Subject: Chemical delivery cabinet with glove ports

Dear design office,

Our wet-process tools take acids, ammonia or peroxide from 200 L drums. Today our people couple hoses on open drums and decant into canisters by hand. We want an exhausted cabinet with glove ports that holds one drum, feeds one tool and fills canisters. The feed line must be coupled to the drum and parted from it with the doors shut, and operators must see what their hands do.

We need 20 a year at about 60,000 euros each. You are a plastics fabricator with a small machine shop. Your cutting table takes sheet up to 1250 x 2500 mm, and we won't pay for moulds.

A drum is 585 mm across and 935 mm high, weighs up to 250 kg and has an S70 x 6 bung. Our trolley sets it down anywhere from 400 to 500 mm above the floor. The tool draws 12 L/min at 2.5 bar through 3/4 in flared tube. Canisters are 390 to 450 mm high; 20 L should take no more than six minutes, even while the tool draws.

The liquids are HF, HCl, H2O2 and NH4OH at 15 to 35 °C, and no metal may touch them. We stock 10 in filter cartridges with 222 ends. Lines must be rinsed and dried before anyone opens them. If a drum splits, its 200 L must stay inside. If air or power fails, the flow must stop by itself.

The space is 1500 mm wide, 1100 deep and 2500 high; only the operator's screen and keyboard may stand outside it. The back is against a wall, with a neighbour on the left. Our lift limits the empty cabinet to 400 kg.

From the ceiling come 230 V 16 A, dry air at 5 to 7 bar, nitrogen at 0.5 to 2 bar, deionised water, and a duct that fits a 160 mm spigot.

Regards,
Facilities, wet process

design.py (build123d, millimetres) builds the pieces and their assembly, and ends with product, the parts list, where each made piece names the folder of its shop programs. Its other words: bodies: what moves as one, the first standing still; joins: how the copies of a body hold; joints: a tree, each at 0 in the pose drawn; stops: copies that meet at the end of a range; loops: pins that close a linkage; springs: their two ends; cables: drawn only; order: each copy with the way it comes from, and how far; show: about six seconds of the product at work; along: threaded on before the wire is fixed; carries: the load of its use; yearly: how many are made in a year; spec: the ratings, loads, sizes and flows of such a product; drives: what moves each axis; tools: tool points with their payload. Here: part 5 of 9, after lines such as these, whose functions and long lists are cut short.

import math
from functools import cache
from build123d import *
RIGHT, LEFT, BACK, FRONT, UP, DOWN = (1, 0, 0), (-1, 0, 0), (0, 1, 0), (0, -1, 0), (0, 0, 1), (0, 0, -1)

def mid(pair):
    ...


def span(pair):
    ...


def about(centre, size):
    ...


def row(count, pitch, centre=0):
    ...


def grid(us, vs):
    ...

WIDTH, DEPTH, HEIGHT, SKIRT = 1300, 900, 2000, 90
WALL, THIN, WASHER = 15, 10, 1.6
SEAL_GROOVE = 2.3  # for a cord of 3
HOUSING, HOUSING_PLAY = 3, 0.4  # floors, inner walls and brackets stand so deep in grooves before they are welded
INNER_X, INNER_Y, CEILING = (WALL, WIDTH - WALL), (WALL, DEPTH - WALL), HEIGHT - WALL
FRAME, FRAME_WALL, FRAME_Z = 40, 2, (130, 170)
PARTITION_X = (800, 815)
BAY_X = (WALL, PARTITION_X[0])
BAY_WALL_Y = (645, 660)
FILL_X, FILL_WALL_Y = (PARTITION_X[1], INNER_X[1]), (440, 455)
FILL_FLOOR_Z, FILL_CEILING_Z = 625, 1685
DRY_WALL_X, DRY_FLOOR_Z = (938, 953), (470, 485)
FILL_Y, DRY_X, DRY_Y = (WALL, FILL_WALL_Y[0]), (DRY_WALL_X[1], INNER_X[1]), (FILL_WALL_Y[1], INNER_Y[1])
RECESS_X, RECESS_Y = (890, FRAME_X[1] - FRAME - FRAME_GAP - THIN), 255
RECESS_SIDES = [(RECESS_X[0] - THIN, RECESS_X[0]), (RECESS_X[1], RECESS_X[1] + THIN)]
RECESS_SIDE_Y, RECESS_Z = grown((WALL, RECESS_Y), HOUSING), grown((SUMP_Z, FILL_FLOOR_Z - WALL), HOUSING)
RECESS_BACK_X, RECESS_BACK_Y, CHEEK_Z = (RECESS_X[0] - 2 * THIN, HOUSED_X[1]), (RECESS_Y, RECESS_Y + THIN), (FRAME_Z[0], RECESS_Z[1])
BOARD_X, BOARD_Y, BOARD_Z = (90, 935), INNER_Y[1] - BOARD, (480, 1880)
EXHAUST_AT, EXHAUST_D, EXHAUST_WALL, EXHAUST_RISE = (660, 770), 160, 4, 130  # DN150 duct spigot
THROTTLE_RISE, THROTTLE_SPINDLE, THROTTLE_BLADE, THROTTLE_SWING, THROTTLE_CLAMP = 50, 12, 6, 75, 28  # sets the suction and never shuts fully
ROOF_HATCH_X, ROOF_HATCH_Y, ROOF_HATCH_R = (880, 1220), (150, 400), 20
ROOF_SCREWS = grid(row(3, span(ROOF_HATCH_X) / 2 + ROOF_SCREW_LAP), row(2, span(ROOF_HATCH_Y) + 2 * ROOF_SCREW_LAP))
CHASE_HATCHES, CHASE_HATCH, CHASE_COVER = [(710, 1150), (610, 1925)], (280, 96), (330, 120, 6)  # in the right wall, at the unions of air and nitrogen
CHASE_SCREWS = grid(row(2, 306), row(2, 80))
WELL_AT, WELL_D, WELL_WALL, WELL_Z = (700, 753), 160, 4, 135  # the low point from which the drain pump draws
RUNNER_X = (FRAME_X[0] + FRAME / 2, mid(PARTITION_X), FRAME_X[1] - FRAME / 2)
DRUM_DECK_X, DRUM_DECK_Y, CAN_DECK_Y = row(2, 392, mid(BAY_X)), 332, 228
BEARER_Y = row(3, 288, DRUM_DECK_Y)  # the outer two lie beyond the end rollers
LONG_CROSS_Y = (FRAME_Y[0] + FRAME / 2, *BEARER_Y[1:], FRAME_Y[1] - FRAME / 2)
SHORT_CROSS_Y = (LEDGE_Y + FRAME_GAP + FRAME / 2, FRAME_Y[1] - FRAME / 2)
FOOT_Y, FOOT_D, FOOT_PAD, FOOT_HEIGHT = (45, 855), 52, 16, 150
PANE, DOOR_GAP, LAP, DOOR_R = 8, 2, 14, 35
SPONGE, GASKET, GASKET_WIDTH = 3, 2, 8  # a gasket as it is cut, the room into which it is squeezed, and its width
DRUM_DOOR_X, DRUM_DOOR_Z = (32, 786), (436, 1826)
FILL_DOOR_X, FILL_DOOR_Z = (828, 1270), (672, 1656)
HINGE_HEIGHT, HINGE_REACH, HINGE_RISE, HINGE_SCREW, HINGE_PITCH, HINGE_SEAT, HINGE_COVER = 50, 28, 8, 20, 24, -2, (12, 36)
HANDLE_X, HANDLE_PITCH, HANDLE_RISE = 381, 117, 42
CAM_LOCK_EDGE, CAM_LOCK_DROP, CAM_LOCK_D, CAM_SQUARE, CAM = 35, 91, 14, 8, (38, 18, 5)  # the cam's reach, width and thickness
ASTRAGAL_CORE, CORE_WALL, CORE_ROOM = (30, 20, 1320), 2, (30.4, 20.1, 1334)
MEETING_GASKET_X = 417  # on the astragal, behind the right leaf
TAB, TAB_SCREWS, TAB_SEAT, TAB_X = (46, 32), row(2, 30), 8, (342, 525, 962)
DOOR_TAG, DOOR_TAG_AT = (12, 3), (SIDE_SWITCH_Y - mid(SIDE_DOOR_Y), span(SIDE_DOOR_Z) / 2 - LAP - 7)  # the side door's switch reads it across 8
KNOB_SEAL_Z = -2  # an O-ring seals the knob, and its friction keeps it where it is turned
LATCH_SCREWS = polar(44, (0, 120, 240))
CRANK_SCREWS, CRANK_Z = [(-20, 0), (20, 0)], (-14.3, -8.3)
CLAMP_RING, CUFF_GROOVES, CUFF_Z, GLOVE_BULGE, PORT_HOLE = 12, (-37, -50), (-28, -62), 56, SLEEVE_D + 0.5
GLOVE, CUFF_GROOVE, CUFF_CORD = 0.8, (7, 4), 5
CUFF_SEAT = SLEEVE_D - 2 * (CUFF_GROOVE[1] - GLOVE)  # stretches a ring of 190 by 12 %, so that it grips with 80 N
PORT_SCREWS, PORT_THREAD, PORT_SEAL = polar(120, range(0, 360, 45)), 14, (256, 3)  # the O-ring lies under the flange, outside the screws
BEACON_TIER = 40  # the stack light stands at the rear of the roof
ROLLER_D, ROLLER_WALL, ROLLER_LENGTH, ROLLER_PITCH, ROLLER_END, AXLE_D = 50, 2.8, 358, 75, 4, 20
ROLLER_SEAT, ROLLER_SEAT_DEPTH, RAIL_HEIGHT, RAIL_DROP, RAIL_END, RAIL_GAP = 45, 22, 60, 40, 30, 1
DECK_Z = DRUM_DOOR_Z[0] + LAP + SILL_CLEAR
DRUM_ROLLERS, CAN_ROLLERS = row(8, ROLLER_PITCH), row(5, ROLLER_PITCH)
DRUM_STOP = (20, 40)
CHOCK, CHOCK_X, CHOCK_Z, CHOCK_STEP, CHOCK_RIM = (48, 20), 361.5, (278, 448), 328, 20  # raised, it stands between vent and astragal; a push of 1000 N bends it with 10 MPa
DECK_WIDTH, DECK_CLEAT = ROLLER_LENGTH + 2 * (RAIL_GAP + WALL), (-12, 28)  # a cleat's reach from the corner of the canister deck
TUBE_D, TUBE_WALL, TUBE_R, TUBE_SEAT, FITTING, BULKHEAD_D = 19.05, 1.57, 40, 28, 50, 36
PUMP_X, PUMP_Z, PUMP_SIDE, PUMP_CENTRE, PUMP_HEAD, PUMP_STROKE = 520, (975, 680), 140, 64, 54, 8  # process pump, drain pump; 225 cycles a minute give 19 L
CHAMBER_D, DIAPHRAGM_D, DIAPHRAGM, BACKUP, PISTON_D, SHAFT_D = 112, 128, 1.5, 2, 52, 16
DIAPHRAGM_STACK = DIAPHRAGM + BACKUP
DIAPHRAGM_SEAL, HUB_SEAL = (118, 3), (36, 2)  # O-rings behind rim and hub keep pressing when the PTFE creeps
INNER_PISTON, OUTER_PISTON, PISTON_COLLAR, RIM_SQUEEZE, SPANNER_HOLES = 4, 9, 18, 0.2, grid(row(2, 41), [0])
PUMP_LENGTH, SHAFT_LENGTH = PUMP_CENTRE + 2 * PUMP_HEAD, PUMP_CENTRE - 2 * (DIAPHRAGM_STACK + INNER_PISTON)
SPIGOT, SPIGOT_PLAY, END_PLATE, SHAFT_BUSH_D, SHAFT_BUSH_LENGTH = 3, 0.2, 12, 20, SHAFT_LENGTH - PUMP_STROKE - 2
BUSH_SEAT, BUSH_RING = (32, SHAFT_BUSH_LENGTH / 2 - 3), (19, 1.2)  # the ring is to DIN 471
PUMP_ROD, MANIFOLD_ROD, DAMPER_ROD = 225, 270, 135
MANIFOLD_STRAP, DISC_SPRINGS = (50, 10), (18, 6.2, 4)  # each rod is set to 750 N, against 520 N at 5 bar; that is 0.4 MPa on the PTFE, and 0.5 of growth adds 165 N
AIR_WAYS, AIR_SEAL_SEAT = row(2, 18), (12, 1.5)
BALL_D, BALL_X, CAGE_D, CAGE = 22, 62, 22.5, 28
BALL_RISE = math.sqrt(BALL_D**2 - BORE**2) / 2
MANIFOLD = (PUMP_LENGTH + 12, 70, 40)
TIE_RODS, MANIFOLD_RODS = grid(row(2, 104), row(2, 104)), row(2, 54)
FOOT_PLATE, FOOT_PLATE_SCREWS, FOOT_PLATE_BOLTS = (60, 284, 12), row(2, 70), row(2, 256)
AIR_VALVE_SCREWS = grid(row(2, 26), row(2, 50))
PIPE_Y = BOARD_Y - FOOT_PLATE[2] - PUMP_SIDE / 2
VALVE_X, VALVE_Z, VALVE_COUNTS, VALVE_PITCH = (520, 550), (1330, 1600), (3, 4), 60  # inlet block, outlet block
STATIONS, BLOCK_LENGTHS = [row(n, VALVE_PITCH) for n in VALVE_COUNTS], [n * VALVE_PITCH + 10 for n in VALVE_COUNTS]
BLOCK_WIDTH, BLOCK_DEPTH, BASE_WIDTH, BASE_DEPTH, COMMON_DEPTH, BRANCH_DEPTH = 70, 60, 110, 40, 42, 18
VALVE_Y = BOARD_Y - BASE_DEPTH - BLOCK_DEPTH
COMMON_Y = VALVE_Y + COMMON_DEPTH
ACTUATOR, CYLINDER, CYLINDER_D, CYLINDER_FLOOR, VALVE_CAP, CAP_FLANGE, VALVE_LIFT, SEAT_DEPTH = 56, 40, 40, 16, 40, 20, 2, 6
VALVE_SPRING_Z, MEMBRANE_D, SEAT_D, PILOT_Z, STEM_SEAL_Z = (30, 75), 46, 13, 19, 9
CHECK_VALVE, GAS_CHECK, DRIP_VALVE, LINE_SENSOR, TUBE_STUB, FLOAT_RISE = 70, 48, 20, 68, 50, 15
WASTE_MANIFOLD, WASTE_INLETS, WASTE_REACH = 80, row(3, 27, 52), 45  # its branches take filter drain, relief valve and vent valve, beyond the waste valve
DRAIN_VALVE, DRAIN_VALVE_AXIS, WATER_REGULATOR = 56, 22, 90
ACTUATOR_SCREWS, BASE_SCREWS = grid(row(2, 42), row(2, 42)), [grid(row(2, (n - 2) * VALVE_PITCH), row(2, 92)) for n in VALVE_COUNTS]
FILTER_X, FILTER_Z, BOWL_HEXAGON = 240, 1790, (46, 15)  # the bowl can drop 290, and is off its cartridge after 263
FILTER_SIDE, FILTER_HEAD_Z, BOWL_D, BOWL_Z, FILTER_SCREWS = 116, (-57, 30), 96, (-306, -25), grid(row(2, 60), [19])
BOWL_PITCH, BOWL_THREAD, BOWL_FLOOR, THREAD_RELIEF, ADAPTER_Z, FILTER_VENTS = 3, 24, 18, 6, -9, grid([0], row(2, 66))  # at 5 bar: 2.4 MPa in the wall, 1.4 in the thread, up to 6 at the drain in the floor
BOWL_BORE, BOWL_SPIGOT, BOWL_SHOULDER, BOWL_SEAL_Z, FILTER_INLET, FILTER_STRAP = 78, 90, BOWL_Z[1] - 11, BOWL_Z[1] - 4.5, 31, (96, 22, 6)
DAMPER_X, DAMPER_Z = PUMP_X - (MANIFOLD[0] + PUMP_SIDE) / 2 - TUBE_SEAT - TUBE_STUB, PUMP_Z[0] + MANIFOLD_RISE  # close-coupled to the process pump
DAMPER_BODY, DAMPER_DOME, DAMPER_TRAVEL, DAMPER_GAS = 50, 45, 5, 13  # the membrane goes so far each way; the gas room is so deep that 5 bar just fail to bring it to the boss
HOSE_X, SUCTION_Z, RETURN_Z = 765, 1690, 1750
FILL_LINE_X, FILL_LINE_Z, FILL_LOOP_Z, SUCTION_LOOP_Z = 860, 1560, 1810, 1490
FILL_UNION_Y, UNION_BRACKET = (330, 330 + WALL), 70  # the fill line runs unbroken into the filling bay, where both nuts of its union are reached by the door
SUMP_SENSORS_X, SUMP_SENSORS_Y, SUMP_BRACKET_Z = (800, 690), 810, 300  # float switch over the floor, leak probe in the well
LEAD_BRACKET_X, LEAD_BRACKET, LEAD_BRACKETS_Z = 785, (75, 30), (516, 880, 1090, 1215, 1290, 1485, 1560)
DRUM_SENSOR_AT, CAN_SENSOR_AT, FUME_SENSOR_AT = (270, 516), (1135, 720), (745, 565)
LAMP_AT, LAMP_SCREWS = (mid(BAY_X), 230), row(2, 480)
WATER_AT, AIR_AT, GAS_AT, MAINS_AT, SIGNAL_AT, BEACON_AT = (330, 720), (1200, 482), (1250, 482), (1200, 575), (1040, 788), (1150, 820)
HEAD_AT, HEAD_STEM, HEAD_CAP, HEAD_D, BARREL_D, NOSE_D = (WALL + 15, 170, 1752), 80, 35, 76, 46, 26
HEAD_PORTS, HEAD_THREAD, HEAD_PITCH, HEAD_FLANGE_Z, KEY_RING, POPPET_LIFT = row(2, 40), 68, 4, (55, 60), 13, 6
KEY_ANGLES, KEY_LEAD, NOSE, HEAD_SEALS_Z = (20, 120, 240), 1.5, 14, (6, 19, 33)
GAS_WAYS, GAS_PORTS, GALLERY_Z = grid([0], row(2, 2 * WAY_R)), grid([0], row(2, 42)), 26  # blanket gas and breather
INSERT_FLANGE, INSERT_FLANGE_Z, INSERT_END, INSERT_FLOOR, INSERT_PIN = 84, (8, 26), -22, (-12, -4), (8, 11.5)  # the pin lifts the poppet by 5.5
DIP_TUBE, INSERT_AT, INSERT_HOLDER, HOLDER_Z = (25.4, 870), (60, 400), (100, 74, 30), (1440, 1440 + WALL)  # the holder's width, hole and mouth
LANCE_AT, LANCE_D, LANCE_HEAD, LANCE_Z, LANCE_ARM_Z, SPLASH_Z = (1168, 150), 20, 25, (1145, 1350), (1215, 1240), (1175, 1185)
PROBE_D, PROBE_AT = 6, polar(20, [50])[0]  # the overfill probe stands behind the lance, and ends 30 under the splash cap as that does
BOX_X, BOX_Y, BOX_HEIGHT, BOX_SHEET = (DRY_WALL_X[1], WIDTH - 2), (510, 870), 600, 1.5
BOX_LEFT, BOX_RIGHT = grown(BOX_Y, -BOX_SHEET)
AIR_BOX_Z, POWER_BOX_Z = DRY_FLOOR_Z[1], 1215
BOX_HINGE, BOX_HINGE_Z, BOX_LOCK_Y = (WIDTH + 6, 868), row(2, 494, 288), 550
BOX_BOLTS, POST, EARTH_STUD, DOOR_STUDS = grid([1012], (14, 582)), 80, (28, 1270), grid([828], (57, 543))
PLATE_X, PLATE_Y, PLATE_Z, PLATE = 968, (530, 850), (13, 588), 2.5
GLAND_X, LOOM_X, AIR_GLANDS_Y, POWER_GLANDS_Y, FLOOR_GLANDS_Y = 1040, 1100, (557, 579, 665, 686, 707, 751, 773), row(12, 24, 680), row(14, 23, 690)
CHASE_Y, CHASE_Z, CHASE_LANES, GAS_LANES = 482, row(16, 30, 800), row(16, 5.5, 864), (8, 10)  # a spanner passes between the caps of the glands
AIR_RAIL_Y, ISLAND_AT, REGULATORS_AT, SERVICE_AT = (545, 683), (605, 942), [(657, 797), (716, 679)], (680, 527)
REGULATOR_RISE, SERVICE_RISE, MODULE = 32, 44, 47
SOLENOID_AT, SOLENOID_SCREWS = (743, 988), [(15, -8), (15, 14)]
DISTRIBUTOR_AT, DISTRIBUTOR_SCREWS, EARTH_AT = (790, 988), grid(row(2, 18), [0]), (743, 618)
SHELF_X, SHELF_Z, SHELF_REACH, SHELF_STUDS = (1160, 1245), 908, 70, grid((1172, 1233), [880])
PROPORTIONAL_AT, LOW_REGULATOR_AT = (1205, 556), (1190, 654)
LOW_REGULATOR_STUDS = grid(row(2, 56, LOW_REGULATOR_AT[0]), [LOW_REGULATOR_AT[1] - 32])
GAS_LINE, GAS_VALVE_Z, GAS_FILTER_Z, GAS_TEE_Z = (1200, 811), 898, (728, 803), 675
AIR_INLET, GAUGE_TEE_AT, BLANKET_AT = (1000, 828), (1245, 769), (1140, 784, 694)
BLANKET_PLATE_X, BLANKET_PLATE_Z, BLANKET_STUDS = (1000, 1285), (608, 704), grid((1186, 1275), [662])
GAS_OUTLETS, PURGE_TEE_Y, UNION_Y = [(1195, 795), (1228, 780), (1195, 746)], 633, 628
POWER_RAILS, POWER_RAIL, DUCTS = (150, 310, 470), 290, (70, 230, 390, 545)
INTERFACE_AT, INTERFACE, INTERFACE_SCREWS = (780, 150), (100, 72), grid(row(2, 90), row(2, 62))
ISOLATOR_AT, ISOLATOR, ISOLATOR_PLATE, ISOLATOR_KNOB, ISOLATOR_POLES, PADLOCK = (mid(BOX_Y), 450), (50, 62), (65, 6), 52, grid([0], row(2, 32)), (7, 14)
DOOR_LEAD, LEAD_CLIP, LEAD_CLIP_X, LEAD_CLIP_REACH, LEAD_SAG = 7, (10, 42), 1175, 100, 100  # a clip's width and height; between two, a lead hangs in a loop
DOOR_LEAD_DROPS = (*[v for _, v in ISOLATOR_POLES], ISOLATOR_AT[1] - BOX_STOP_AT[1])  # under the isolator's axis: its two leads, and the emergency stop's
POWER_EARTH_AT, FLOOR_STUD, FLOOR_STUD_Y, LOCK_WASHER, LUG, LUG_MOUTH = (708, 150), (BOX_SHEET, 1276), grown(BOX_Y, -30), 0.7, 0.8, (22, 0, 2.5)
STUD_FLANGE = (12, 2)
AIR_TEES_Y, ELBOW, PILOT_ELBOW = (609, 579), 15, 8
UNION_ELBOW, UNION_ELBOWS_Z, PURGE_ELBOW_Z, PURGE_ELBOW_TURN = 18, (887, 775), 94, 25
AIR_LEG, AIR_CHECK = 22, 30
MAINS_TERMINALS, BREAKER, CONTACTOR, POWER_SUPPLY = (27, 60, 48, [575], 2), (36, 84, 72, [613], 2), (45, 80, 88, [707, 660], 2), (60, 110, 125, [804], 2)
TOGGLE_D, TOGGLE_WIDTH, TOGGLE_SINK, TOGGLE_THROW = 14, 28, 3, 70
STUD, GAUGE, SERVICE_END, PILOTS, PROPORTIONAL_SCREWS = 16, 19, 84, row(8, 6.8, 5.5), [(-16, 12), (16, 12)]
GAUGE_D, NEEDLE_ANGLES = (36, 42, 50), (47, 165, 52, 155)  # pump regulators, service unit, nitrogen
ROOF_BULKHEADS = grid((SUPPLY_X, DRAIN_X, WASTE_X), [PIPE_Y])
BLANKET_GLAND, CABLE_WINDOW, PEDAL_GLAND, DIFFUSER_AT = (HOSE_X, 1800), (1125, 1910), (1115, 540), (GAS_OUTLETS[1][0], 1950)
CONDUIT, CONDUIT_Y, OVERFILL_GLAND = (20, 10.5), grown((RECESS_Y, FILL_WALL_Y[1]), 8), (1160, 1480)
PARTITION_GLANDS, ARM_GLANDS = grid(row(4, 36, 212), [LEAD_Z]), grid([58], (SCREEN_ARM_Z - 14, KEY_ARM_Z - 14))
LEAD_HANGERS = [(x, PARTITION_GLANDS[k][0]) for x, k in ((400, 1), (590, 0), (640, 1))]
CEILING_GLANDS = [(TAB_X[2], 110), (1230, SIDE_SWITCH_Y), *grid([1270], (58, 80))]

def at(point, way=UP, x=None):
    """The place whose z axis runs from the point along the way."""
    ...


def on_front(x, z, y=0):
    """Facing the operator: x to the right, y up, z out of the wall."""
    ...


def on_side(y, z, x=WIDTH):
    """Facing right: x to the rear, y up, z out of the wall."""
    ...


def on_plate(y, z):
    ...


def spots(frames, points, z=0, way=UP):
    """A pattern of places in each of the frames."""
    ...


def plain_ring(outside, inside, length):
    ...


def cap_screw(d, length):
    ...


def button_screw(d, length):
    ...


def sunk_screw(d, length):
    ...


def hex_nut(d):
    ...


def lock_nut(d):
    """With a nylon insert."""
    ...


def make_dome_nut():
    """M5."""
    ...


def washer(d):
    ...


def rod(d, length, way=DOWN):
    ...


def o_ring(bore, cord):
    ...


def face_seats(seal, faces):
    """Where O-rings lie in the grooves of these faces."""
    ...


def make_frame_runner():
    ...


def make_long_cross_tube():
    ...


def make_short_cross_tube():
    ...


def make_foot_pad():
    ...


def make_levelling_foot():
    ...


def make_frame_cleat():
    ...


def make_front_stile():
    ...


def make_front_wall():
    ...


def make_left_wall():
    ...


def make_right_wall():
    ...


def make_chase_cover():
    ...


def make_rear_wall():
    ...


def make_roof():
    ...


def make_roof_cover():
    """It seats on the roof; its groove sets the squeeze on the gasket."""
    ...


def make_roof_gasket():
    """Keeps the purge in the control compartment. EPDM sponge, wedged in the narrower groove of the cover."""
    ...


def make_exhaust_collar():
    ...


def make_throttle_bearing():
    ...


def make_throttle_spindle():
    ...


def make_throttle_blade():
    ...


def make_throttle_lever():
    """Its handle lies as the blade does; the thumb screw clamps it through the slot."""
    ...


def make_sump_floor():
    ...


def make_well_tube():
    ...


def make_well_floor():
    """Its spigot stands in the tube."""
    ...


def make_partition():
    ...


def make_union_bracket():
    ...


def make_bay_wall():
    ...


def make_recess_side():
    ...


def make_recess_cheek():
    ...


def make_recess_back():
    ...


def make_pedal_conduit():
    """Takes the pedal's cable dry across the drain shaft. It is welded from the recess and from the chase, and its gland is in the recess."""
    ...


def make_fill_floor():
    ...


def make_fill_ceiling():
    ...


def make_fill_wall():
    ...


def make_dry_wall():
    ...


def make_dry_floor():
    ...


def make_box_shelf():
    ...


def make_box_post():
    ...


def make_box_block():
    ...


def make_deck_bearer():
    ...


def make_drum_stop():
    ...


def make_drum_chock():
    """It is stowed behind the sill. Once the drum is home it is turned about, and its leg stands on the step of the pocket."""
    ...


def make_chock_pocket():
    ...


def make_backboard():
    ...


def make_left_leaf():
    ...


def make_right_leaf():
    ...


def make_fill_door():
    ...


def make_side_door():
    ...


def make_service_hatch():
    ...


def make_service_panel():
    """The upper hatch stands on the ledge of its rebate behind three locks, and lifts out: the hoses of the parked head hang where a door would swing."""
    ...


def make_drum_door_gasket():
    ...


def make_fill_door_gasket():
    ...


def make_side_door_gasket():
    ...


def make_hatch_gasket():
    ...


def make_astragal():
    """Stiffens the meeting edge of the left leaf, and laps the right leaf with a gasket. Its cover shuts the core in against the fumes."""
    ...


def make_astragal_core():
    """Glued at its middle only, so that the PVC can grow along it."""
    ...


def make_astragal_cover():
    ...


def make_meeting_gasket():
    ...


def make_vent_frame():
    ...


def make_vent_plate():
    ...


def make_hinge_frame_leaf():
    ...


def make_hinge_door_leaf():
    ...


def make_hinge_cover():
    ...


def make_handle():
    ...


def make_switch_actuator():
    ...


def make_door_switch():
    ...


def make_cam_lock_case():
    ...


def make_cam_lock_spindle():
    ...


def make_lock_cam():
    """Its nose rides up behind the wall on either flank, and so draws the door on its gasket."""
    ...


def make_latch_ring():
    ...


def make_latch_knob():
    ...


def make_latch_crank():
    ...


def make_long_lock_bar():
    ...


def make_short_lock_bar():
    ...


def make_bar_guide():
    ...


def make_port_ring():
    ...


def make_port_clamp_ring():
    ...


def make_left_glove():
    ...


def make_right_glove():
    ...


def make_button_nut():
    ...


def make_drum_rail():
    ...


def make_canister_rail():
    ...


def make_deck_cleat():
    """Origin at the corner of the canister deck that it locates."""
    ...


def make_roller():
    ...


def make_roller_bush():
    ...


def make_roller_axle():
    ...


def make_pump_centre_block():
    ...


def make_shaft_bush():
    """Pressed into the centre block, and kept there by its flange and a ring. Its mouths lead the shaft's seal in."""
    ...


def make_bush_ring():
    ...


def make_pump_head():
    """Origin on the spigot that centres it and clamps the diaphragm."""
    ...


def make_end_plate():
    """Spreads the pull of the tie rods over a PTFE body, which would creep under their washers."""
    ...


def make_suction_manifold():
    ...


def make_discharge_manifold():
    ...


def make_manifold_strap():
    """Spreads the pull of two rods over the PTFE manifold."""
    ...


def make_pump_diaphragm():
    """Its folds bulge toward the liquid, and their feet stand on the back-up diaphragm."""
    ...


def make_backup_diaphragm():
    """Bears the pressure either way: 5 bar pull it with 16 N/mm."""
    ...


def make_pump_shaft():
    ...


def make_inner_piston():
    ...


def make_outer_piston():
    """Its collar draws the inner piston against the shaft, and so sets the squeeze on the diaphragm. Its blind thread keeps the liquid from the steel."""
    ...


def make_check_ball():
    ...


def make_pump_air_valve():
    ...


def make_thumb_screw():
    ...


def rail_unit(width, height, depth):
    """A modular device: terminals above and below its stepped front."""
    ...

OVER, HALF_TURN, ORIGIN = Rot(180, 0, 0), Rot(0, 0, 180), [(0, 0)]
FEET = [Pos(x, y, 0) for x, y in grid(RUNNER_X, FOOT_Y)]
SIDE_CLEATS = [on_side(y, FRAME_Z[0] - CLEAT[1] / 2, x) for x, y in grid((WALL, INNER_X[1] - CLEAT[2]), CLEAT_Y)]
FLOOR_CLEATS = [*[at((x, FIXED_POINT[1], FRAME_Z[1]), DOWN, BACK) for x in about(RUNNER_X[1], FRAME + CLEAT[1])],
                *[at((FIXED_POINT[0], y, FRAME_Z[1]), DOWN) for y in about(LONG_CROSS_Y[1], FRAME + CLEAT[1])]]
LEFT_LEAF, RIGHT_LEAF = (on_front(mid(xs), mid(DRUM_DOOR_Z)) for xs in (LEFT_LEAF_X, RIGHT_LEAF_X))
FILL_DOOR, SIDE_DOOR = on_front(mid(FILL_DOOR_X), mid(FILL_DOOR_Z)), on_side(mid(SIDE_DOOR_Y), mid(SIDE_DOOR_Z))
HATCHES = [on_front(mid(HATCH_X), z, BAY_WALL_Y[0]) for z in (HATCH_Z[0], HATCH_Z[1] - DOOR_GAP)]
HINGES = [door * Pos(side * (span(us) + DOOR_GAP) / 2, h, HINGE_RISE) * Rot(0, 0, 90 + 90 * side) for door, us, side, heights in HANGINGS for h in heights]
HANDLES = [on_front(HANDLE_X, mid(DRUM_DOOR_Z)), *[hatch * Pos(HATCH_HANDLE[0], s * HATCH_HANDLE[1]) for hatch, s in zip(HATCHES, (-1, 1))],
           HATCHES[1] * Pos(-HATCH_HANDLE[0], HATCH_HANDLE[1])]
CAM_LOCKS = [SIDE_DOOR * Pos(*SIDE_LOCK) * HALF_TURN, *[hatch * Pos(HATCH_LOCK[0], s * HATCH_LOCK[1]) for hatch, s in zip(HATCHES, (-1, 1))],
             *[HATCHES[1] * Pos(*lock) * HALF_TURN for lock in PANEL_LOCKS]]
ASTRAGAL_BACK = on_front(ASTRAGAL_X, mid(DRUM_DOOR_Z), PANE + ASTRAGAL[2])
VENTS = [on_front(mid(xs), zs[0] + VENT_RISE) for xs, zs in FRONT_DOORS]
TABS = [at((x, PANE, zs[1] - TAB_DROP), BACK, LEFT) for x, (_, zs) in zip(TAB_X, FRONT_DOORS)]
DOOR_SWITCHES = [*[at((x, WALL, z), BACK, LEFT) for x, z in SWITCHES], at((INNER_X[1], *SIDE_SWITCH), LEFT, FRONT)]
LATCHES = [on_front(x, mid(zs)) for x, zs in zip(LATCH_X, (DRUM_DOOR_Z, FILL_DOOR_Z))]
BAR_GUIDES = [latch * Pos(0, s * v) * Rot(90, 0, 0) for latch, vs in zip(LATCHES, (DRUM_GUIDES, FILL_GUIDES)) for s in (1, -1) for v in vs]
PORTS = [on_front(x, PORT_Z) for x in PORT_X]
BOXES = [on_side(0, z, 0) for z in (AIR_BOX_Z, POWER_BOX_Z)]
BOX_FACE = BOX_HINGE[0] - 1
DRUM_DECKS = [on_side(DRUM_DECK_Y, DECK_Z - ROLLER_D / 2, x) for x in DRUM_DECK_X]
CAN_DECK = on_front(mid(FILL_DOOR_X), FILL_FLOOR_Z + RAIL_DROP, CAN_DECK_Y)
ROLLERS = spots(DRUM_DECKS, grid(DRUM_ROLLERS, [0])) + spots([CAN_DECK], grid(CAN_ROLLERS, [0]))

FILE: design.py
RAILS_Z = (-ROLLER_LENGTH / 2 - RAIL_GAP - WALL, ROLLER_LENGTH / 2 + RAIL_GAP)
CAN_DECK_XS, CAN_DECK_YS = about(mid(FILL_DOOR_X), 2 * (CAN_ROLLERS[-1] + RAIL_END)), about(CAN_DECK_Y, DECK_WIDTH)
DECK_CLEATS = [Pos(CAN_DECK_XS[i], CAN_DECK_YS[j], FILL_FLOOR_Z) * Rot(0, 0, 90 * k) for k, (i, j) in enumerate(((0, 0), (1, 0), (1, 1), (0, 1)))]
CHOCK_POCKET = on_front(CHOCK_X, 0, BEARER_Y[0] - WALL / 2)
PUMPS = [on_side(PIPE_Y, z, PUMP_X) for z in PUMP_Z]
PUMP_ENDS = [pump * Rot(0, a, 0) for pump in PUMPS for a in (0, 180)]
PUMP_STACKS = [Pos(PUMP_X, PIPE_Y, z) * turn for z in PUMP_Z for turn in (Location(), OVER)]
INTAKES = [Pos(PUMP_X, PIPE_Y, z - PUMP_SIDE / 2) * OVER for z in PUMP_Z]
DISCHARGES = [Pos(PUMP_X, PIPE_Y, z + PUMP_SIDE / 2) * Rot(0, 0, a) for z, a in zip(PUMP_Z, (180, 0))]
BALLS = [Pos(PUMP_X + x, PIPE_Y, z + v + BALL_RISE) for z in PUMP_Z for x, v in grid((-BALL_X, BALL_X), about(0, PUMP_SIDE))]
AIR_VALVES = [on_front(PUMP_X, z, PIPE_Y - PUMP_SIDE / 2) for z in PUMP_Z]
DAMPER, FILTER = Pos(DAMPER_X, PIPE_Y, DAMPER_Z), Pos(FILTER_X, COMMON_Y, FILTER_Z)
DAMPER_TOP = DAMPER * Pos(0, 0, DAMPER_BODY / 2 + DAMPER_DOME)
DIAPHRAGMS, BACKUPS = (spots(PUMP_ENDS, ORIGIN, PUMP_CENTRE / 2 - depth) for depth in (DIAPHRAGM, DIAPHRAGM_STACK))
RIM_SEATS = [*spots(BACKUPS, ORIGIN, RIM_SQUEEZE, DOWN), DAMPER * Pos(0, 0, DAMPER_BODY / 2 + SPIGOT + DIAPHRAGM - RIM_SQUEEZE)]
END_PLATES = [*spots(PUMP_ENDS, ORIGIN, PUMP_LENGTH / 2), DAMPER * Pos(0, 0, -DAMPER_BODY / 2) * OVER]
TIE_FACES = [*spots(END_PLATES, ORIGIN, END_PLATE), DAMPER_TOP]
MANIFOLD_STRAPS = spots(PUMP_STACKS, grid((-BALL_X, BALL_X), [0]), PUMP_SIDE / 2 + MANIFOLD[2])
MANIFOLD_FACES = spots(MANIFOLD_STRAPS, grid([0], MANIFOLD_RODS), MANIFOLD_STRAP[1])
FOOT_PLATES = [*[on_front(PUMP_X, z, BOARD_Y) for z in PUMP_Z], on_front(DAMPER_X, DAMPER_Z, BOARD_Y) * Rot(0, 0, 90)]
BLOCKS = [on_front(x, z, VALVE_Y) for x, z in zip(VALVE_X, VALVE_Z)]
VALVES = [block * Pos(u, 0) for block, us in zip(BLOCKS, STATIONS) for u in us]  # rinse, purge, drum; waste, supply, fill, return
CAP_SEATS, BASE_SEATS = spots(VALVES, ACTUATOR_SCREWS, CYLINDER + CAP_FLANGE), [seat for block, screws in zip(BLOCKS, BASE_SCREWS) for seat in spots([block], screws, -BLOCK_DEPTH)]
FOOT_PLATE_SEATS = spots(FOOT_PLATES, grid([0], FOOT_PLATE_BOLTS), FOOT_PLATE[2])
FILTER_FRONT = on_front(FILTER_X, FILTER_Z, COMMON_Y - FILTER_SIDE / 2)
FILTER_HEAD_SEATS = spots([FILTER_FRONT], FILTER_SCREWS, FILTER_STRAP[2])
BRANCHES = [valve * at((0, BLOCK_WIDTH / 2, -BRANCH_DEPTH), BACK) for valve in VALVES]
BLOCK_ENDS = [block * at((s * length / 2, 0, -COMMON_DEPTH), (s, 0, 0)) for block, length in zip(BLOCKS, BLOCK_LENGTHS) for s in (-1, 1)]
PILOT_ELBOWS = [valve * at((0, -ACTUATOR / 2, PILOT_Z), FRONT, UP) for valve in VALVES]
DAMPER_PORTS, FILTER_PORTS = ([unit * at((s * size / 2, 0, 0), (s, 0, 0)) for s in (-1, 1)] for unit, size in ((DAMPER, PUMP_SIDE), (FILTER, FILTER_SIDE)))
FILTER_TOPS, BOWL_DRAIN = spots([FILTER], FILTER_VENTS, FILTER_HEAD_Z[1]), FILTER * Pos(0, 0, BOWL_Z[0] - BOWL_HEXAGON[1]) * OVER
FLARES = [*[m * at((MANIFOLD[0] / 2, 0, MANIFOLD[2] / 2), RIGHT) for pair in zip(INTAKES, DISCHARGES) for m in pair], DAMPER_PORTS[0], *FILTER_PORTS, *BLOCK_ENDS[1::2], BRANCHES[2]]
WASTE_MOUTHS, DRAIN_AXIS = [BRANCHES[3] * at((-WASTE_REACH, 0, z), LEFT) for z in WASTE_INLETS], BOWL_DRAIN * Pos(0, 0, DRAIN_VALVE_AXIS)
BULKHEADS = [*[on_front(HOSE_X, z, BAY_WALL_Y[0]) for z in (SUCTION_Z, RETURN_Z)], on_front(FILL_LINE_X, FILL_LINE_Z, FILL_UNION_Y[0]), *[Pos(x, y, HEIGHT) for x, y in ROOF_BULKHEADS]]
WATER_INLET, THROTTLE = Pos(*WATER_AT, HEIGHT), at((*EXHAUST_AT, HEIGHT + THROTTLE_RISE), RIGHT)
HAND_VALVE = BULKHEADS[0] * Pos(0, 0, TUBE_SEAT + TUBE_STUB)
HEAD, INSERT = at(HEAD_AT, RIGHT), Pos(*INSERT_AT, HOLDER_Z[1] - INSERT_FLANGE_Z[0])
HEAD_KEY = HEAD * Rot(0, 0, KEY_ANGLES[0]) * Pos(27, 0, HEAD_FLANGE_Z[0] - KEY_RING / 2)
LANCE_TOP = Pos(*LANCE_AT, LANCE_Z[1] + LANCE_HEAD)
PROBE_TOP = LANCE_TOP * Pos(*PROBE_AT)
ROOF_COVER, CHASE_COVERS = Pos(mid(ROOF_HATCH_X), mid(ROOF_HATCH_Y), HEIGHT), [on_side(y, z) for y, z in CHASE_HATCHES]
LAMP = Pos(*LAMP_AT, CEILING) * OVER
WALL_EYES = [on_side(BAY_WALL_Y[1] - HOUSING + LEAD_BRACKET[0] / 2, z, LEAD_BRACKET_X) for z in LEAD_BRACKETS_Z]
ROOF_EYES = [on_side(y, CEILING + HOUSING - LEAD_BRACKET[0] / 2, x) * Rot(0, 0, 90) for x, y in LEAD_HANGERS]
SUMP_SENSORS = [Pos(x, SUMP_SENSORS_Y, SUMP_BRACKET_Z + WALL) for x in SUMP_SENSORS_X]
AIR_PLATE, POWER_PLATE = on_plate(0, 0), on_plate(0, POWER_BOX_Z)
REGULATORS, SERVICE = [on_plate(*p) for p in REGULATORS_AT], on_plate(*SERVICE_AT)
SERVICE_TOPS = [SERVICE * at((x, 27 if x else 32, SERVICE_RISE), BACK) for x in row(3, MODULE)]
SMALL_GAUGES, MAIN_GAUGE = spots(REGULATORS, [(0, -3)], 2 * REGULATOR_RISE - 12), SERVICE * Pos(0, -4, SERVICE_RISE + 28)
GAS_GAUGE = on_side(GAUGE_TEE_AT[1], GAS_TEE_Z - 47, GAUGE_TEE_AT[0]) * HALF_TURN
NEEDLES = [gauge * Pos(0, 0, GAUGE) * Rot(0, 0, a) for gauge, a in zip((*SMALL_GAUGES, MAIN_GAUGE, GAS_GAUGE), NEEDLE_ANGLES)]
AIR_ELBOWS = [*[r * at((27, 0, REGULATOR_RISE), RIGHT) * Rot(0, 0, a) for r, a in zip(REGULATORS, (50, 0))], *[SERVICE * at((s * SERVICE_END, 0, SERVICE_RISE), (s, 0, 0)) for s in (-1, 1)]]
AIR_BOX_ROOF, POWER_BOX_ROOF = (z + BOX_HEIGHT - 4 for z in (AIR_BOX_Z, POWER_BOX_Z))
GAS_VALVE, BLANKET, PROPORTIONAL = Pos(*GAS_LINE, GAS_VALVE_Z), at(BLANKET_AT, FRONT), Pos(*PROPORTIONAL_AT, SHELF_Z)
INTERFACE_PLACE, ISLAND_PLACE, DUMP_VALVE, DISTRIBUTOR = POWER_PLATE * Pos(*INTERFACE_AT), on_plate(*ISLAND_AT), on_plate(*SOLENOID_AT), on_plate(*DISTRIBUTOR_AT)
ELBOW_MOUTHS = [elbow * at((1.5 * ELBOW, 0, 1.45 * ELBOW), RIGHT) for elbow in AIR_ELBOWS]
AIR_TEES = [*[on_side(y, z, PLATE_X + REGULATOR_RISE) for y, (_, z) in zip(AIR_TEES_Y, REGULATORS_AT)], ELBOW_MOUTHS[0] * Rot(0, 0, -45) * at((0, 0, 1.5 * ELBOW), RIGHT, DOWN)]
UNION_ELBOWS = [on_side(SOLENOID_AT[0], UNION_ELBOWS_Z[0], PLATE_X + 52), on_side(DISTRIBUTOR_AT[0] + 18, UNION_ELBOWS_Z[1], PLATE_X + 17) * Rot(0, 0, 90)]
AIR_UNION, AIR_CONNECTOR = ELBOW_MOUTHS[2] * Pos(0, 0, 30), REGULATORS[1] * at((-27, 0, REGULATOR_RISE), LEFT)
PURGE_REGULATOR, OUTLETS = at((LOW_REGULATOR_AT[0], BOX_LEFT, LOW_REGULATOR_AT[1]), BACK), [at((x, BOX_Y[0] + 4, z), BACK) for x, z in GAS_OUTLETS]
PURGE_ELBOW = Rot(0, 0, -PURGE_ELBOW_TURN) * at((0, 0, PURGE_ELBOW_Z), LEFT)
PURGE_TEE, GAS_UNION = (at((x, y, z), BACK) for y, (x, z) in zip((PURGE_TEE_Y, UNION_Y), GAS_OUTLETS[::2]))
AIR_PORT = PURGE_TEE * at((0, -AIR_LEG, 0), FRONT)
BOX_INLETS, ROOF_INLETS = [at((*p, AIR_BOX_ROOF), DOWN) for p in (GAS_LINE, AIR_INLET)], [Pos(*p, HEIGHT) for p in (GAS_AT, AIR_AT)]
AIR_ENTRIES, TOP_ENTRIES, FLOOR_ENTRIES = ([at((GLAND_X, y, z), way) for y in ys] for ys, z, way in (
    (AIR_GLANDS_Y, AIR_BOX_ROOF, DOWN), (POWER_GLANDS_Y, POWER_BOX_ROOF, DOWN), (FLOOR_GLANDS_Y, POWER_BOX_Z + 4, UP)))
CHASE, ARM_ENTRIES = [on_side(CHASE_Y, z, DRY_WALL_X[1]) for z in CHASE_Z], [on_side(y, z) for y, z in ARM_GLANDS]
PEDAL_ENTRY, OVERFILL_ENTRY, BLANKET_ENTRY = on_front(*PEDAL_GLAND, CONDUIT_Y[0]), on_front(*OVERFILL_GLAND, FILL_WALL_Y[0]), on_front(*BLANKET_GLAND, BAY_WALL_Y[0])
DRUM_SENSOR, CAN_SENSOR = (at((x, y, z), BACK) for (x, z), y in ((DRUM_SENSOR_AT, BAY_WALL_Y[1]), (CAN_SENSOR_AT, FILL_WALL_Y[1])))
FUME_SENSOR = at((*FUME_SENSOR_AT, CEILING), DOWN)
HEAD_FITTINGS, HEAD_GAS = (spots([HEAD], ports, HEAD_STEM + HEAD_CAP) for ports in (grid(HEAD_PORTS, [0]), GAS_PORTS))
# What is screwed into each G1/2 and each G1/8 port of the wet side
WET_PORTS = {**{f"Flare fitting-{k + 1}": port for k, port in enumerate([*FLARES, HEAD_FITTINGS[0]])}, "Drip valve-1": HEAD_FITTINGS[1], "Drip valve-2": LANCE_TOP,
             "Check valve-1": BRANCHES[0], "Check valve-2": BRANCHES[1], "Empty sensor-1": BLOCK_ENDS[0], "Pressure sensor-1": BLOCK_ENDS[2],
             "Close coupling-1": DAMPER_PORTS[1], "Vent valve-1": FILTER_TOPS[0], "Relief valve-1": FILTER_TOPS[1],
             "Waste manifold-1": BRANCHES[3], "Supply check valve-1": BRANCHES[4], "Fill restrictor-1": BRANCHES[5], "Back pressure valve-1": BRANCHES[6]}
SMALL_PORTS = {"Filter drain body-1": BOWL_DRAIN, "Charge valve-1": DAMPER_TOP, "Drum breather-1": HEAD_GAS[0], "Blanket check valve-1": HEAD_GAS[1]}
BOX_LOCKS = spots(BOXES, [(BOX_LOCK_Y, BOX_HEIGHT / 2)], BOX_FACE)
TUBE_ENTRIES = [*[CHASE[k] for k in GAS_LANES], BLANKET_ENTRY]
WALL_ENTRIES = [*[place for k, place in enumerate(CHASE) if k not in GAS_LANES], *[on_side(y, z, PARTITION_X[1]) for y, z in PARTITION_GLANDS], *[Pos(x, y, FILL_CEILING_Z + THIN) for x, y in CEILING_GLANDS],
                PEDAL_ENTRY, OVERFILL_ENTRY, *ARM_ENTRIES]
DIFFUSER, SIGNAL_SOCKET = on_front(*DIFFUSER_AT, FILL_WALL_Y[0]), Pos(*SIGNAL_AT, HEIGHT)
STUD_NUTS = [at((x, y, z), way) for studs, y, way in ((SHELF_STUDS, BOX_LEFT + PANE, BACK), (LOW_REGULATOR_STUDS, BOX_LEFT + 2, BACK), (BLANKET_STUDS, BOX_RIGHT - PANE, FRONT)) for x, z in studs]
# Earth studs: one by each enclosure's hinge, with a second lug for the door's wire; the air enclosure's other one; one on each door
EARTH_POINTS = [*[BOXES[k] * at((FLOOR_STUD_Y[side], *FLOOR_STUD), BACK, DOWN) * Pos(0, 0, STUD_FLANGE[1]) for k, side in ((0, 1), (1, 1), (0, 0))],
                *[box * at((*DOOR_STUDS[0], BOX_FACE - BOX_SHEET), DOWN, LEFT) for box in BOXES]]
EARTH_LUGS = spots(EARTH_POINTS, ORIGIN, LOCK_WASHER) + [place * Pos(0, 0, LOCK_WASHER + LUG) * Rot(0, 0, 90) for place in EARTH_POINTS[:2]]
PLATE_LUGS = [AIR_PLATE * Pos(*EARTH_AT, LOCK_WASHER), POWER_PLATE * Pos(*POWER_EARTH_AT, LOCK_WASHER) * Rot(0, 0, 90)]
ISOLATOR_FRONT, BREAKER_PLACE = BOXES[1] * Pos(*ISOLATOR_AT, BOX_FACE), POWER_PLATE * Pos(*BREAKER[3], POWER_RAILS[BREAKER[4]])

ISOLATOR_BACK = ISOLATOR_FRONT * at((0, 0, -BOX_SHEET), DOWN)
WALL_CLIPS = [at((LEAD_CLIP_X, BOX_RIGHT, POWER_BOX_Z + ISOLATOR_AT[1] - v), FRONT) for v in DOOR_LEAD_DROPS]
DOOR_CLIPS = [ISOLATOR_BACK * Pos(LEAD_CLIP_REACH, v) for v in DOOR_LEAD_DROPS]
TOGGLE = BREAKER_PLACE * Pos(0, 0, BREAKER[2] - TOGGLE_SINK) * Rot(-TOGGLE_THROW / 2, 0, 0)  # up is on
BEACON_STACK = [Pos(*BEACON_AT, HEIGHT + k * BEACON_TIER) for k in range(5)]


def copies(piece, places):
    return [place * piece for place in places]


def on_rail(unit):
    width, height, depth, places, rail = unit
    return copies(rail_unit(width, height, depth), spots([POWER_PLATE], grid(places, [POWER_RAILS[rail]])))


if __name__ == "__main__":
    assembly = Compound(children=[
        *copies(make_frame_runner(), [on_front(x, mid(FRAME_Z), mid(INNER_Y)) for x in RUNNER_X]),  # Frame runner
        *copies(make_long_cross_tube(), [on_side(y, mid(FRAME_Z), mid(RUNNER_X[:2])) for y in LONG_CROSS_Y]),  # Long cross tube
        *copies(make_short_cross_tube(), [on_side(y, mid(FRAME_Z), mid(RUNNER_X[1:])) for y in SHORT_CROSS_Y]),  # Short cross tube
        *copies(make_foot_pad(), spots(FEET, ORIGIN, FRAME_Z[0] - FOOT_PAD)),  # Foot pad
        *copies(hex_nut(16), spots(FEET, ORIGIN, FRAME_Z[0] - FOOT_PAD, DOWN)),  # Foot nut
        *copies(make_levelling_foot(), FEET),  # Levelling foot
        *copies(make_frame_cleat(), SIDE_CLEATS + FLOOR_CLEATS),  # Frame cleat
        Pos(0, 0, FRAME_Z[1]) * make_sump_floor(),  # Sump floor-1
        Pos(*WELL_AT, WELL_Z) * make_well_tube(),  # Well tube-1
        Pos(*WELL_AT, WELL_Z) * make_well_floor(),  # Well floor-1
        on_front(0, 0, WALL) * make_front_wall(),  # Front wall-1
        on_front(0, 0, WALL) * make_front_stile(),  # Front stile-1
        on_side(0, 0, 0) * make_left_wall(),  # Left wall-1
        on_side(0, 0, INNER_X[1]) * make_right_wall(),  # Right wall-1
        *copies(make_rear_wall(), [on_front(x, 0, DEPTH) for x in row(2, span(INNER_X) / 2, WIDTH / 2)]),  # Rear wall
        Pos(0, 0, CEILING) * make_roof(),  # Roof-1
        ROOF_COVER * make_roof_cover(),  # Roof cover-1
        ROOF_COVER * make_roof_gasket(),  # Roof gasket-1
        *copies(button_screw(5, 20), spots([ROOF_COVER], ROOF_SCREWS, THIN)),  # Roof screw
        *copies(make_chase_cover(), CHASE_COVERS),  # Chase cover
        *copies(button_screw(5, 16), spots(CHASE_COVERS, CHASE_SCREWS, CHASE_COVER[2])),  # Chase screw
        Pos(*EXHAUST_AT, CEILING) * make_exhaust_collar(),  # Exhaust collar-1
        *copies(make_throttle_bearing(), [THROTTLE * Rot(0, a, 0) * Pos(0, 0, EXHAUST_D / 2) for a in (0, 180)]),  # Throttle bearing
        THROTTLE * make_throttle_spindle(),  # Throttle spindle-1
        THROTTLE * at((THROTTLE_SPINDLE / 2 - HOUSING, 0, 0), RIGHT) * make_throttle_blade(),  # Throttle blade-1
        THROTTLE * Pos(0, 0, EXHAUST_D / 2 + WALL) * make_throttle_lever(),  # Throttle lever-1
        THROTTLE * Pos(0, -THROTTLE_CLAMP, EXHAUST_D / 2 + WALL + PANE) * make_thumb_screw(),  # Throttle screw-1
        on_side(0, 0, PARTITION_X[0]) * make_partition(),  # Partition-1
        on_front(FILL_LINE_X, FILL_LINE_Z, FILL_UNION_Y[1]) * make_union_bracket(),  # Union bracket-1
        on_front(0, 0, BAY_WALL_Y[1]) * make_bay_wall(),  # Bay wall-1
        on_side(mid(RECESS_SIDE_Y), mid(RECESS_Z), RECESS_SIDES[0][0]) * make_recess_side(),  # Recess side-1
        on_side(0, 0, RECESS_X[1]) * make_recess_cheek(),  # Recess cheek-1
        on_front(0, 0, RECESS_BACK_Y[1]) * make_recess_back(),  # Recess back-1
        PEDAL_ENTRY * OVER * make_pedal_conduit(),  # Pedal conduit-1
        Pos(0, 0, FILL_FLOOR_Z - WALL) * make_fill_floor(),  # Fill floor-1
        Pos(0, 0, FILL_CEILING_Z) * make_fill_ceiling(),  # Fill ceiling-1
        on_front(0, 0, FILL_WALL_Y[1]) * make_fill_wall(),  # Fill wall-1
        on_side(0, 0, DRY_WALL_X[0]) * make_dry_wall(),  # Dry wall-1
        Pos(mid(DRY_X), mid(DRY_Y), DRY_FLOOR_Z[0]) * make_dry_floor(),  # Dry floor-1
        Pos(0, 0, POWER_BOX_Z - WALL) * make_box_shelf(),  # Box shelf-1
        on_front(0, 0, BOX_Y[0]) * make_box_post(),  # Box post-1
        on_front(0, 0, BOX_Y[0]) * make_box_block(),  # Box block-1
        *copies(make_deck_bearer(), [on_front(0, 0, y + WALL / 2) for y in BEARER_Y]),  # Deck bearer
        on_front(mid(BAY_X), DECK_Z + DRUM_STOP[1] / 2, BAY_WALL_Y[0]) * make_drum_stop(),  # Drum stop-1
        CHOCK_POCKET * make_chock_pocket(),  # Chock pocket-1
        CHOCK_POCKET * Pos(0, 0, HOUSING_PLAY) * make_drum_chock(),  # Drum chock-1
        *copies(make_deck_cleat(), DECK_CLEATS),  # Deck cleat
        on_front(0, 0, INNER_Y[1]) * make_backboard(),  # Backboard-1
        LEFT_LEAF * make_left_leaf(),  # Left leaf-1
        RIGHT_LEAF * make_right_leaf(),  # Right leaf-1
        FILL_DOOR * make_fill_door(),  # Fill door-1
        SIDE_DOOR * make_side_door(),  # Side door-1
        SIDE_DOOR * Pos(*DOOR_TAG_AT, -PANE) * rod(*DOOR_TAG, UP),  # Door tag-1
        HATCHES[0] * Pos(0, 0, -PANE) * OVER * make_service_hatch(),  # Service hatch-1
        HATCHES[1] * make_service_panel(),  # Service panel-1
        *copies(make_drum_door_gasket(), [on_front(mid(DRUM_DOOR_X), mid(DRUM_DOOR_Z), PANE + SPONGE) * turn for turn in (Location(), HALF_TURN)]),  # Drum door gasket
        FILL_DOOR * Pos(0, 0, -PANE - SPONGE) * make_fill_door_gasket(),  # Fill door gasket-1
        SIDE_DOOR * Pos(0, 0, -PANE - SPONGE) * make_side_door_gasket(),  # Side door gasket-1
        *copies(make_hatch_gasket(), spots(HATCHES, ORIGIN, -PANE - SPONGE)),  # Hatch gasket
        *copies(make_hinge_frame_leaf(), HINGES),  # Hinge frame leaf
        *copies(make_hinge_door_leaf(), HINGES),  # Hinge door leaf
        *copies(sunk_screw(5, 16), spots(HINGES, grid([-HINGE_SCREW], row(2, HINGE_PITCH)), HINGE_SEAT)),  # Hinge screw
        *copies(sunk_screw(5, 20), spots(HINGES, grid([HINGE_SCREW], row(2, HINGE_PITCH)), HINGE_SEAT)),  # Hinge bolt
        *copies(make_dome_nut(), [seat * Rot(0, 0, 90) for seat in spots(HINGES, grid([HINGE_SCREW], row(2, HINGE_PITCH)), -HINGE_RISE - PANE, DOWN)]),  # Hinge nut
        *copies(make_hinge_cover(), [p for s in (1, -1) for p in spots(HINGES, [(s * HINGE_SCREW, 0)], HINGE_SEAT)]),  # Hinge cover
        *copies(make_handle(), HANDLES),  # Handle
        *copies(button_screw(6, 20), spots(HANDLES, grid([0], row(2, HANDLE_PITCH)), -PANE, DOWN)),  # Handle screw
        *copies(make_cam_lock_case(), CAM_LOCKS),  # Cam lock case
        *copies(make_cam_lock_spindle(), CAM_LOCKS),  # Cam lock spindle
        *copies(make_button_nut(), spots(CAM_LOCKS, ORIGIN, -PANE, DOWN)),  # Cam lock nut
        *copies(make_lock_cam(), CAM_LOCKS),  # Lock cam
        *copies(button_screw(5, 10), spots(CAM_LOCKS, ORIGIN, -WALL - CAM[2], DOWN)),  # Lock cam screw
        ASTRAGAL_BACK * make_astragal(),  # Astragal-1
        ASTRAGAL_BACK * at((0, 0, ASTRAGAL_CORE[1] / 2), BACK) * make_astragal_core(),  # Astragal core-1
        ASTRAGAL_BACK * OVER * make_astragal_cover(),  # Astragal cover-1
        on_front(MEETING_GASKET_X, mid(DRUM_DOOR_Z), PANE + GASKET) * make_meeting_gasket(),  # Meeting gasket-1
        *copies(make_vent_frame(), spots(VENTS, ORIGIN, -2 * PANE)),  # Vent frame
        *copies(make_vent_plate(), spots(VENTS, ORIGIN, -2 * PANE, DOWN)),  # Vent plate
        *copies(make_switch_actuator(), TABS),  # Switch actuator
        *copies(button_screw(4, 16), spots(TABS, grid(TAB_SCREWS, [0]), TAB_SEAT)),  # Actuator screw
        *copies(make_door_switch(), DOOR_SWITCHES),  # Door switch
        *copies(button_screw(4, 25), spots(DOOR_SWITCHES, grid(TAB_SCREWS, [0]), 17)),  # Switch screw
        *copies(make_latch_ring(), LATCHES),  # Latch ring
        *copies(make_latch_knob(), LATCHES),  # Latch knob
        *copies(o_ring(52, 2), spots(LATCHES, ORIGIN, KNOB_SEAL_Z)),  # Knob seal
        *copies(make_latch_crank(), LATCHES),  # Latch crank
        *copies(sunk_screw(4, 16), spots(LATCHES, LATCH_SCREWS, -PANE, DOWN)),  # Latch screw
        *copies(sunk_screw(4, 16), spots(LATCHES, CRANK_SCREWS, CRANK_Z[0], DOWN)),  # Crank screw
        *copies(make_long_lock_bar(), [LATCHES[0], LATCHES[0] * HALF_TURN]),  # Long lock bar
        *copies(make_short_lock_bar(), [LATCHES[1], LATCHES[1] * HALF_TURN]),  # Short lock bar
        *copies(make_bar_guide(), BAR_GUIDES),  # Bar guide
        *copies(make_port_ring(), PORTS),  # Port ring
        *copies(o_ring(*PORT_SEAL), spots(PORTS, ORIGIN, -SEAL_GROOVE / 2)),  # Port seal
        *copies(make_port_clamp_ring(), spots(PORTS, ORIGIN, -PANE, DOWN)),  # Port clamp ring
        *copies(sunk_screw(5, 30), spots(PORTS, PORT_SCREWS, -PANE - CLAMP_RING, DOWN)),  # Port screw
        PORTS[0] * make_left_glove(),  # Left glove-1
        PORTS[1] * make_right_glove(),  # Right glove-1
        *copies(o_ring(CUFF_SEAT, CUFF_CORD), [port * Pos(0, 0, z) for port in PORTS for z in CUFF_GROOVES]),  # Cuff ring
        *copies(make_drum_rail(), [deck * Pos(0, 0, z) for deck in DRUM_DECKS for z in RAILS_Z]),  # Drum rail
        *copies(make_canister_rail(), [CAN_DECK * Pos(0, 0, z) for z in RAILS_Z]),  # Canister rail
        *copies(make_roller(), ROLLERS[:-len(CAN_ROLLERS)]),  # Drum roller
        *copies(make_roller(), ROLLERS[-len(CAN_ROLLERS):]),  # Canister roller
        *copies(make_roller_bush(), [roller * turn * Pos(0, 0, -ROLLER_LENGTH / 2) for roller in ROLLERS for turn in (Location(), OVER)]),  # Roller bush
        *copies(make_roller_axle(), ROLLERS),  # Roller axle
        *copies(make_pump_centre_block(), PUMPS),  # Pump centre block
        *copies(make_shaft_bush(), PUMPS),  # Shaft bush
        *copies(make_bush_ring(), spots(PUMPS, ORIGIN, -BUSH_SEAT[1], DOWN)),  # Bush ring
        *copies(make_pump_shaft(), PUMPS),  # Pump shaft
        *copies(o_ring(12, 2), PUMPS),  # Shaft seal
        *copies(make_inner_piston(), spots(PUMP_ENDS, ORIGIN, SHAFT_LENGTH / 2)),  # Inner piston
        *copies(make_backup_diaphragm(), BACKUPS),  # Backup diaphragm
        *copies(make_pump_diaphragm(), DIAPHRAGMS),  # Pump diaphragm
        *copies(o_ring(*DIAPHRAGM_SEAL), face_seats(DIAPHRAGM_SEAL, RIM_SEATS)),  # Diaphragm seal
        *copies(o_ring(*HUB_SEAL), face_seats(HUB_SEAL, spots(BACKUPS, ORIGIN, 0, DOWN))),  # Hub seal
        *copies(make_outer_piston(), spots(PUMP_ENDS, ORIGIN, PUMP_CENTRE / 2 - RIM_SQUEEZE)),  # Outer piston
        *copies(make_pump_head(), spots(PUMP_ENDS, ORIGIN, PUMP_CENTRE / 2)),  # Pump head
        *copies(make_end_plate(), END_PLATES),  # End plate
        *copies(rod(8, PUMP_ROD), spots(PUMPS, TIE_RODS, PUMP_ROD / 2)),  # Pump tie rod
        *copies(washer(8), spots(TIE_FACES, TIE_RODS)),  # Tie washer
        *copies(lock_nut(8), spots(TIE_FACES, TIE_RODS, WASHER)),  # Tie nut
        *copies(make_check_ball(), BALLS),  # Check ball
        *copies(o_ring(32, 3), spots(PUMP_STACKS, grid((-BALL_X, BALL_X), [0]), (PUMP_SIDE - SEAL_GROOVE) / 2)),  # Manifold seal
        *copies(make_suction_manifold(), INTAKES),  # Suction manifold
        *copies(make_discharge_manifold(), DISCHARGES),  # Discharge manifold
        *copies(rod(6, MANIFOLD_ROD), spots(PUMP_STACKS[::2], grid((-BALL_X, BALL_X), MANIFOLD_RODS), MANIFOLD_ROD / 2)),  # Manifold rod
        *copies(make_manifold_strap(), MANIFOLD_STRAPS),  # Manifold strap
        *copies(washer(6), MANIFOLD_FACES),  # Manifold washer
        *copies(plain_ring(*DISC_SPRINGS), spots(MANIFOLD_FACES, ORIGIN, WASHER)),  # Disc spring stack
        *copies(lock_nut(6), spots(MANIFOLD_FACES, ORIGIN, WASHER + DISC_SPRINGS[2])),  # Manifold nut
        *copies(make_pump_air_valve(), AIR_VALVES),  # Pump air valve
        *copies(o_ring(8, 2), spots(AIR_VALVES, grid(AIR_WAYS, [0]), -AIR_SEAL_SEAT[1] / 2)),  # Air way seal
        *copies(cap_screw(5, 35), spots(AIR_VALVES, AIR_VALVE_SCREWS, 25)),  # Air valve screw
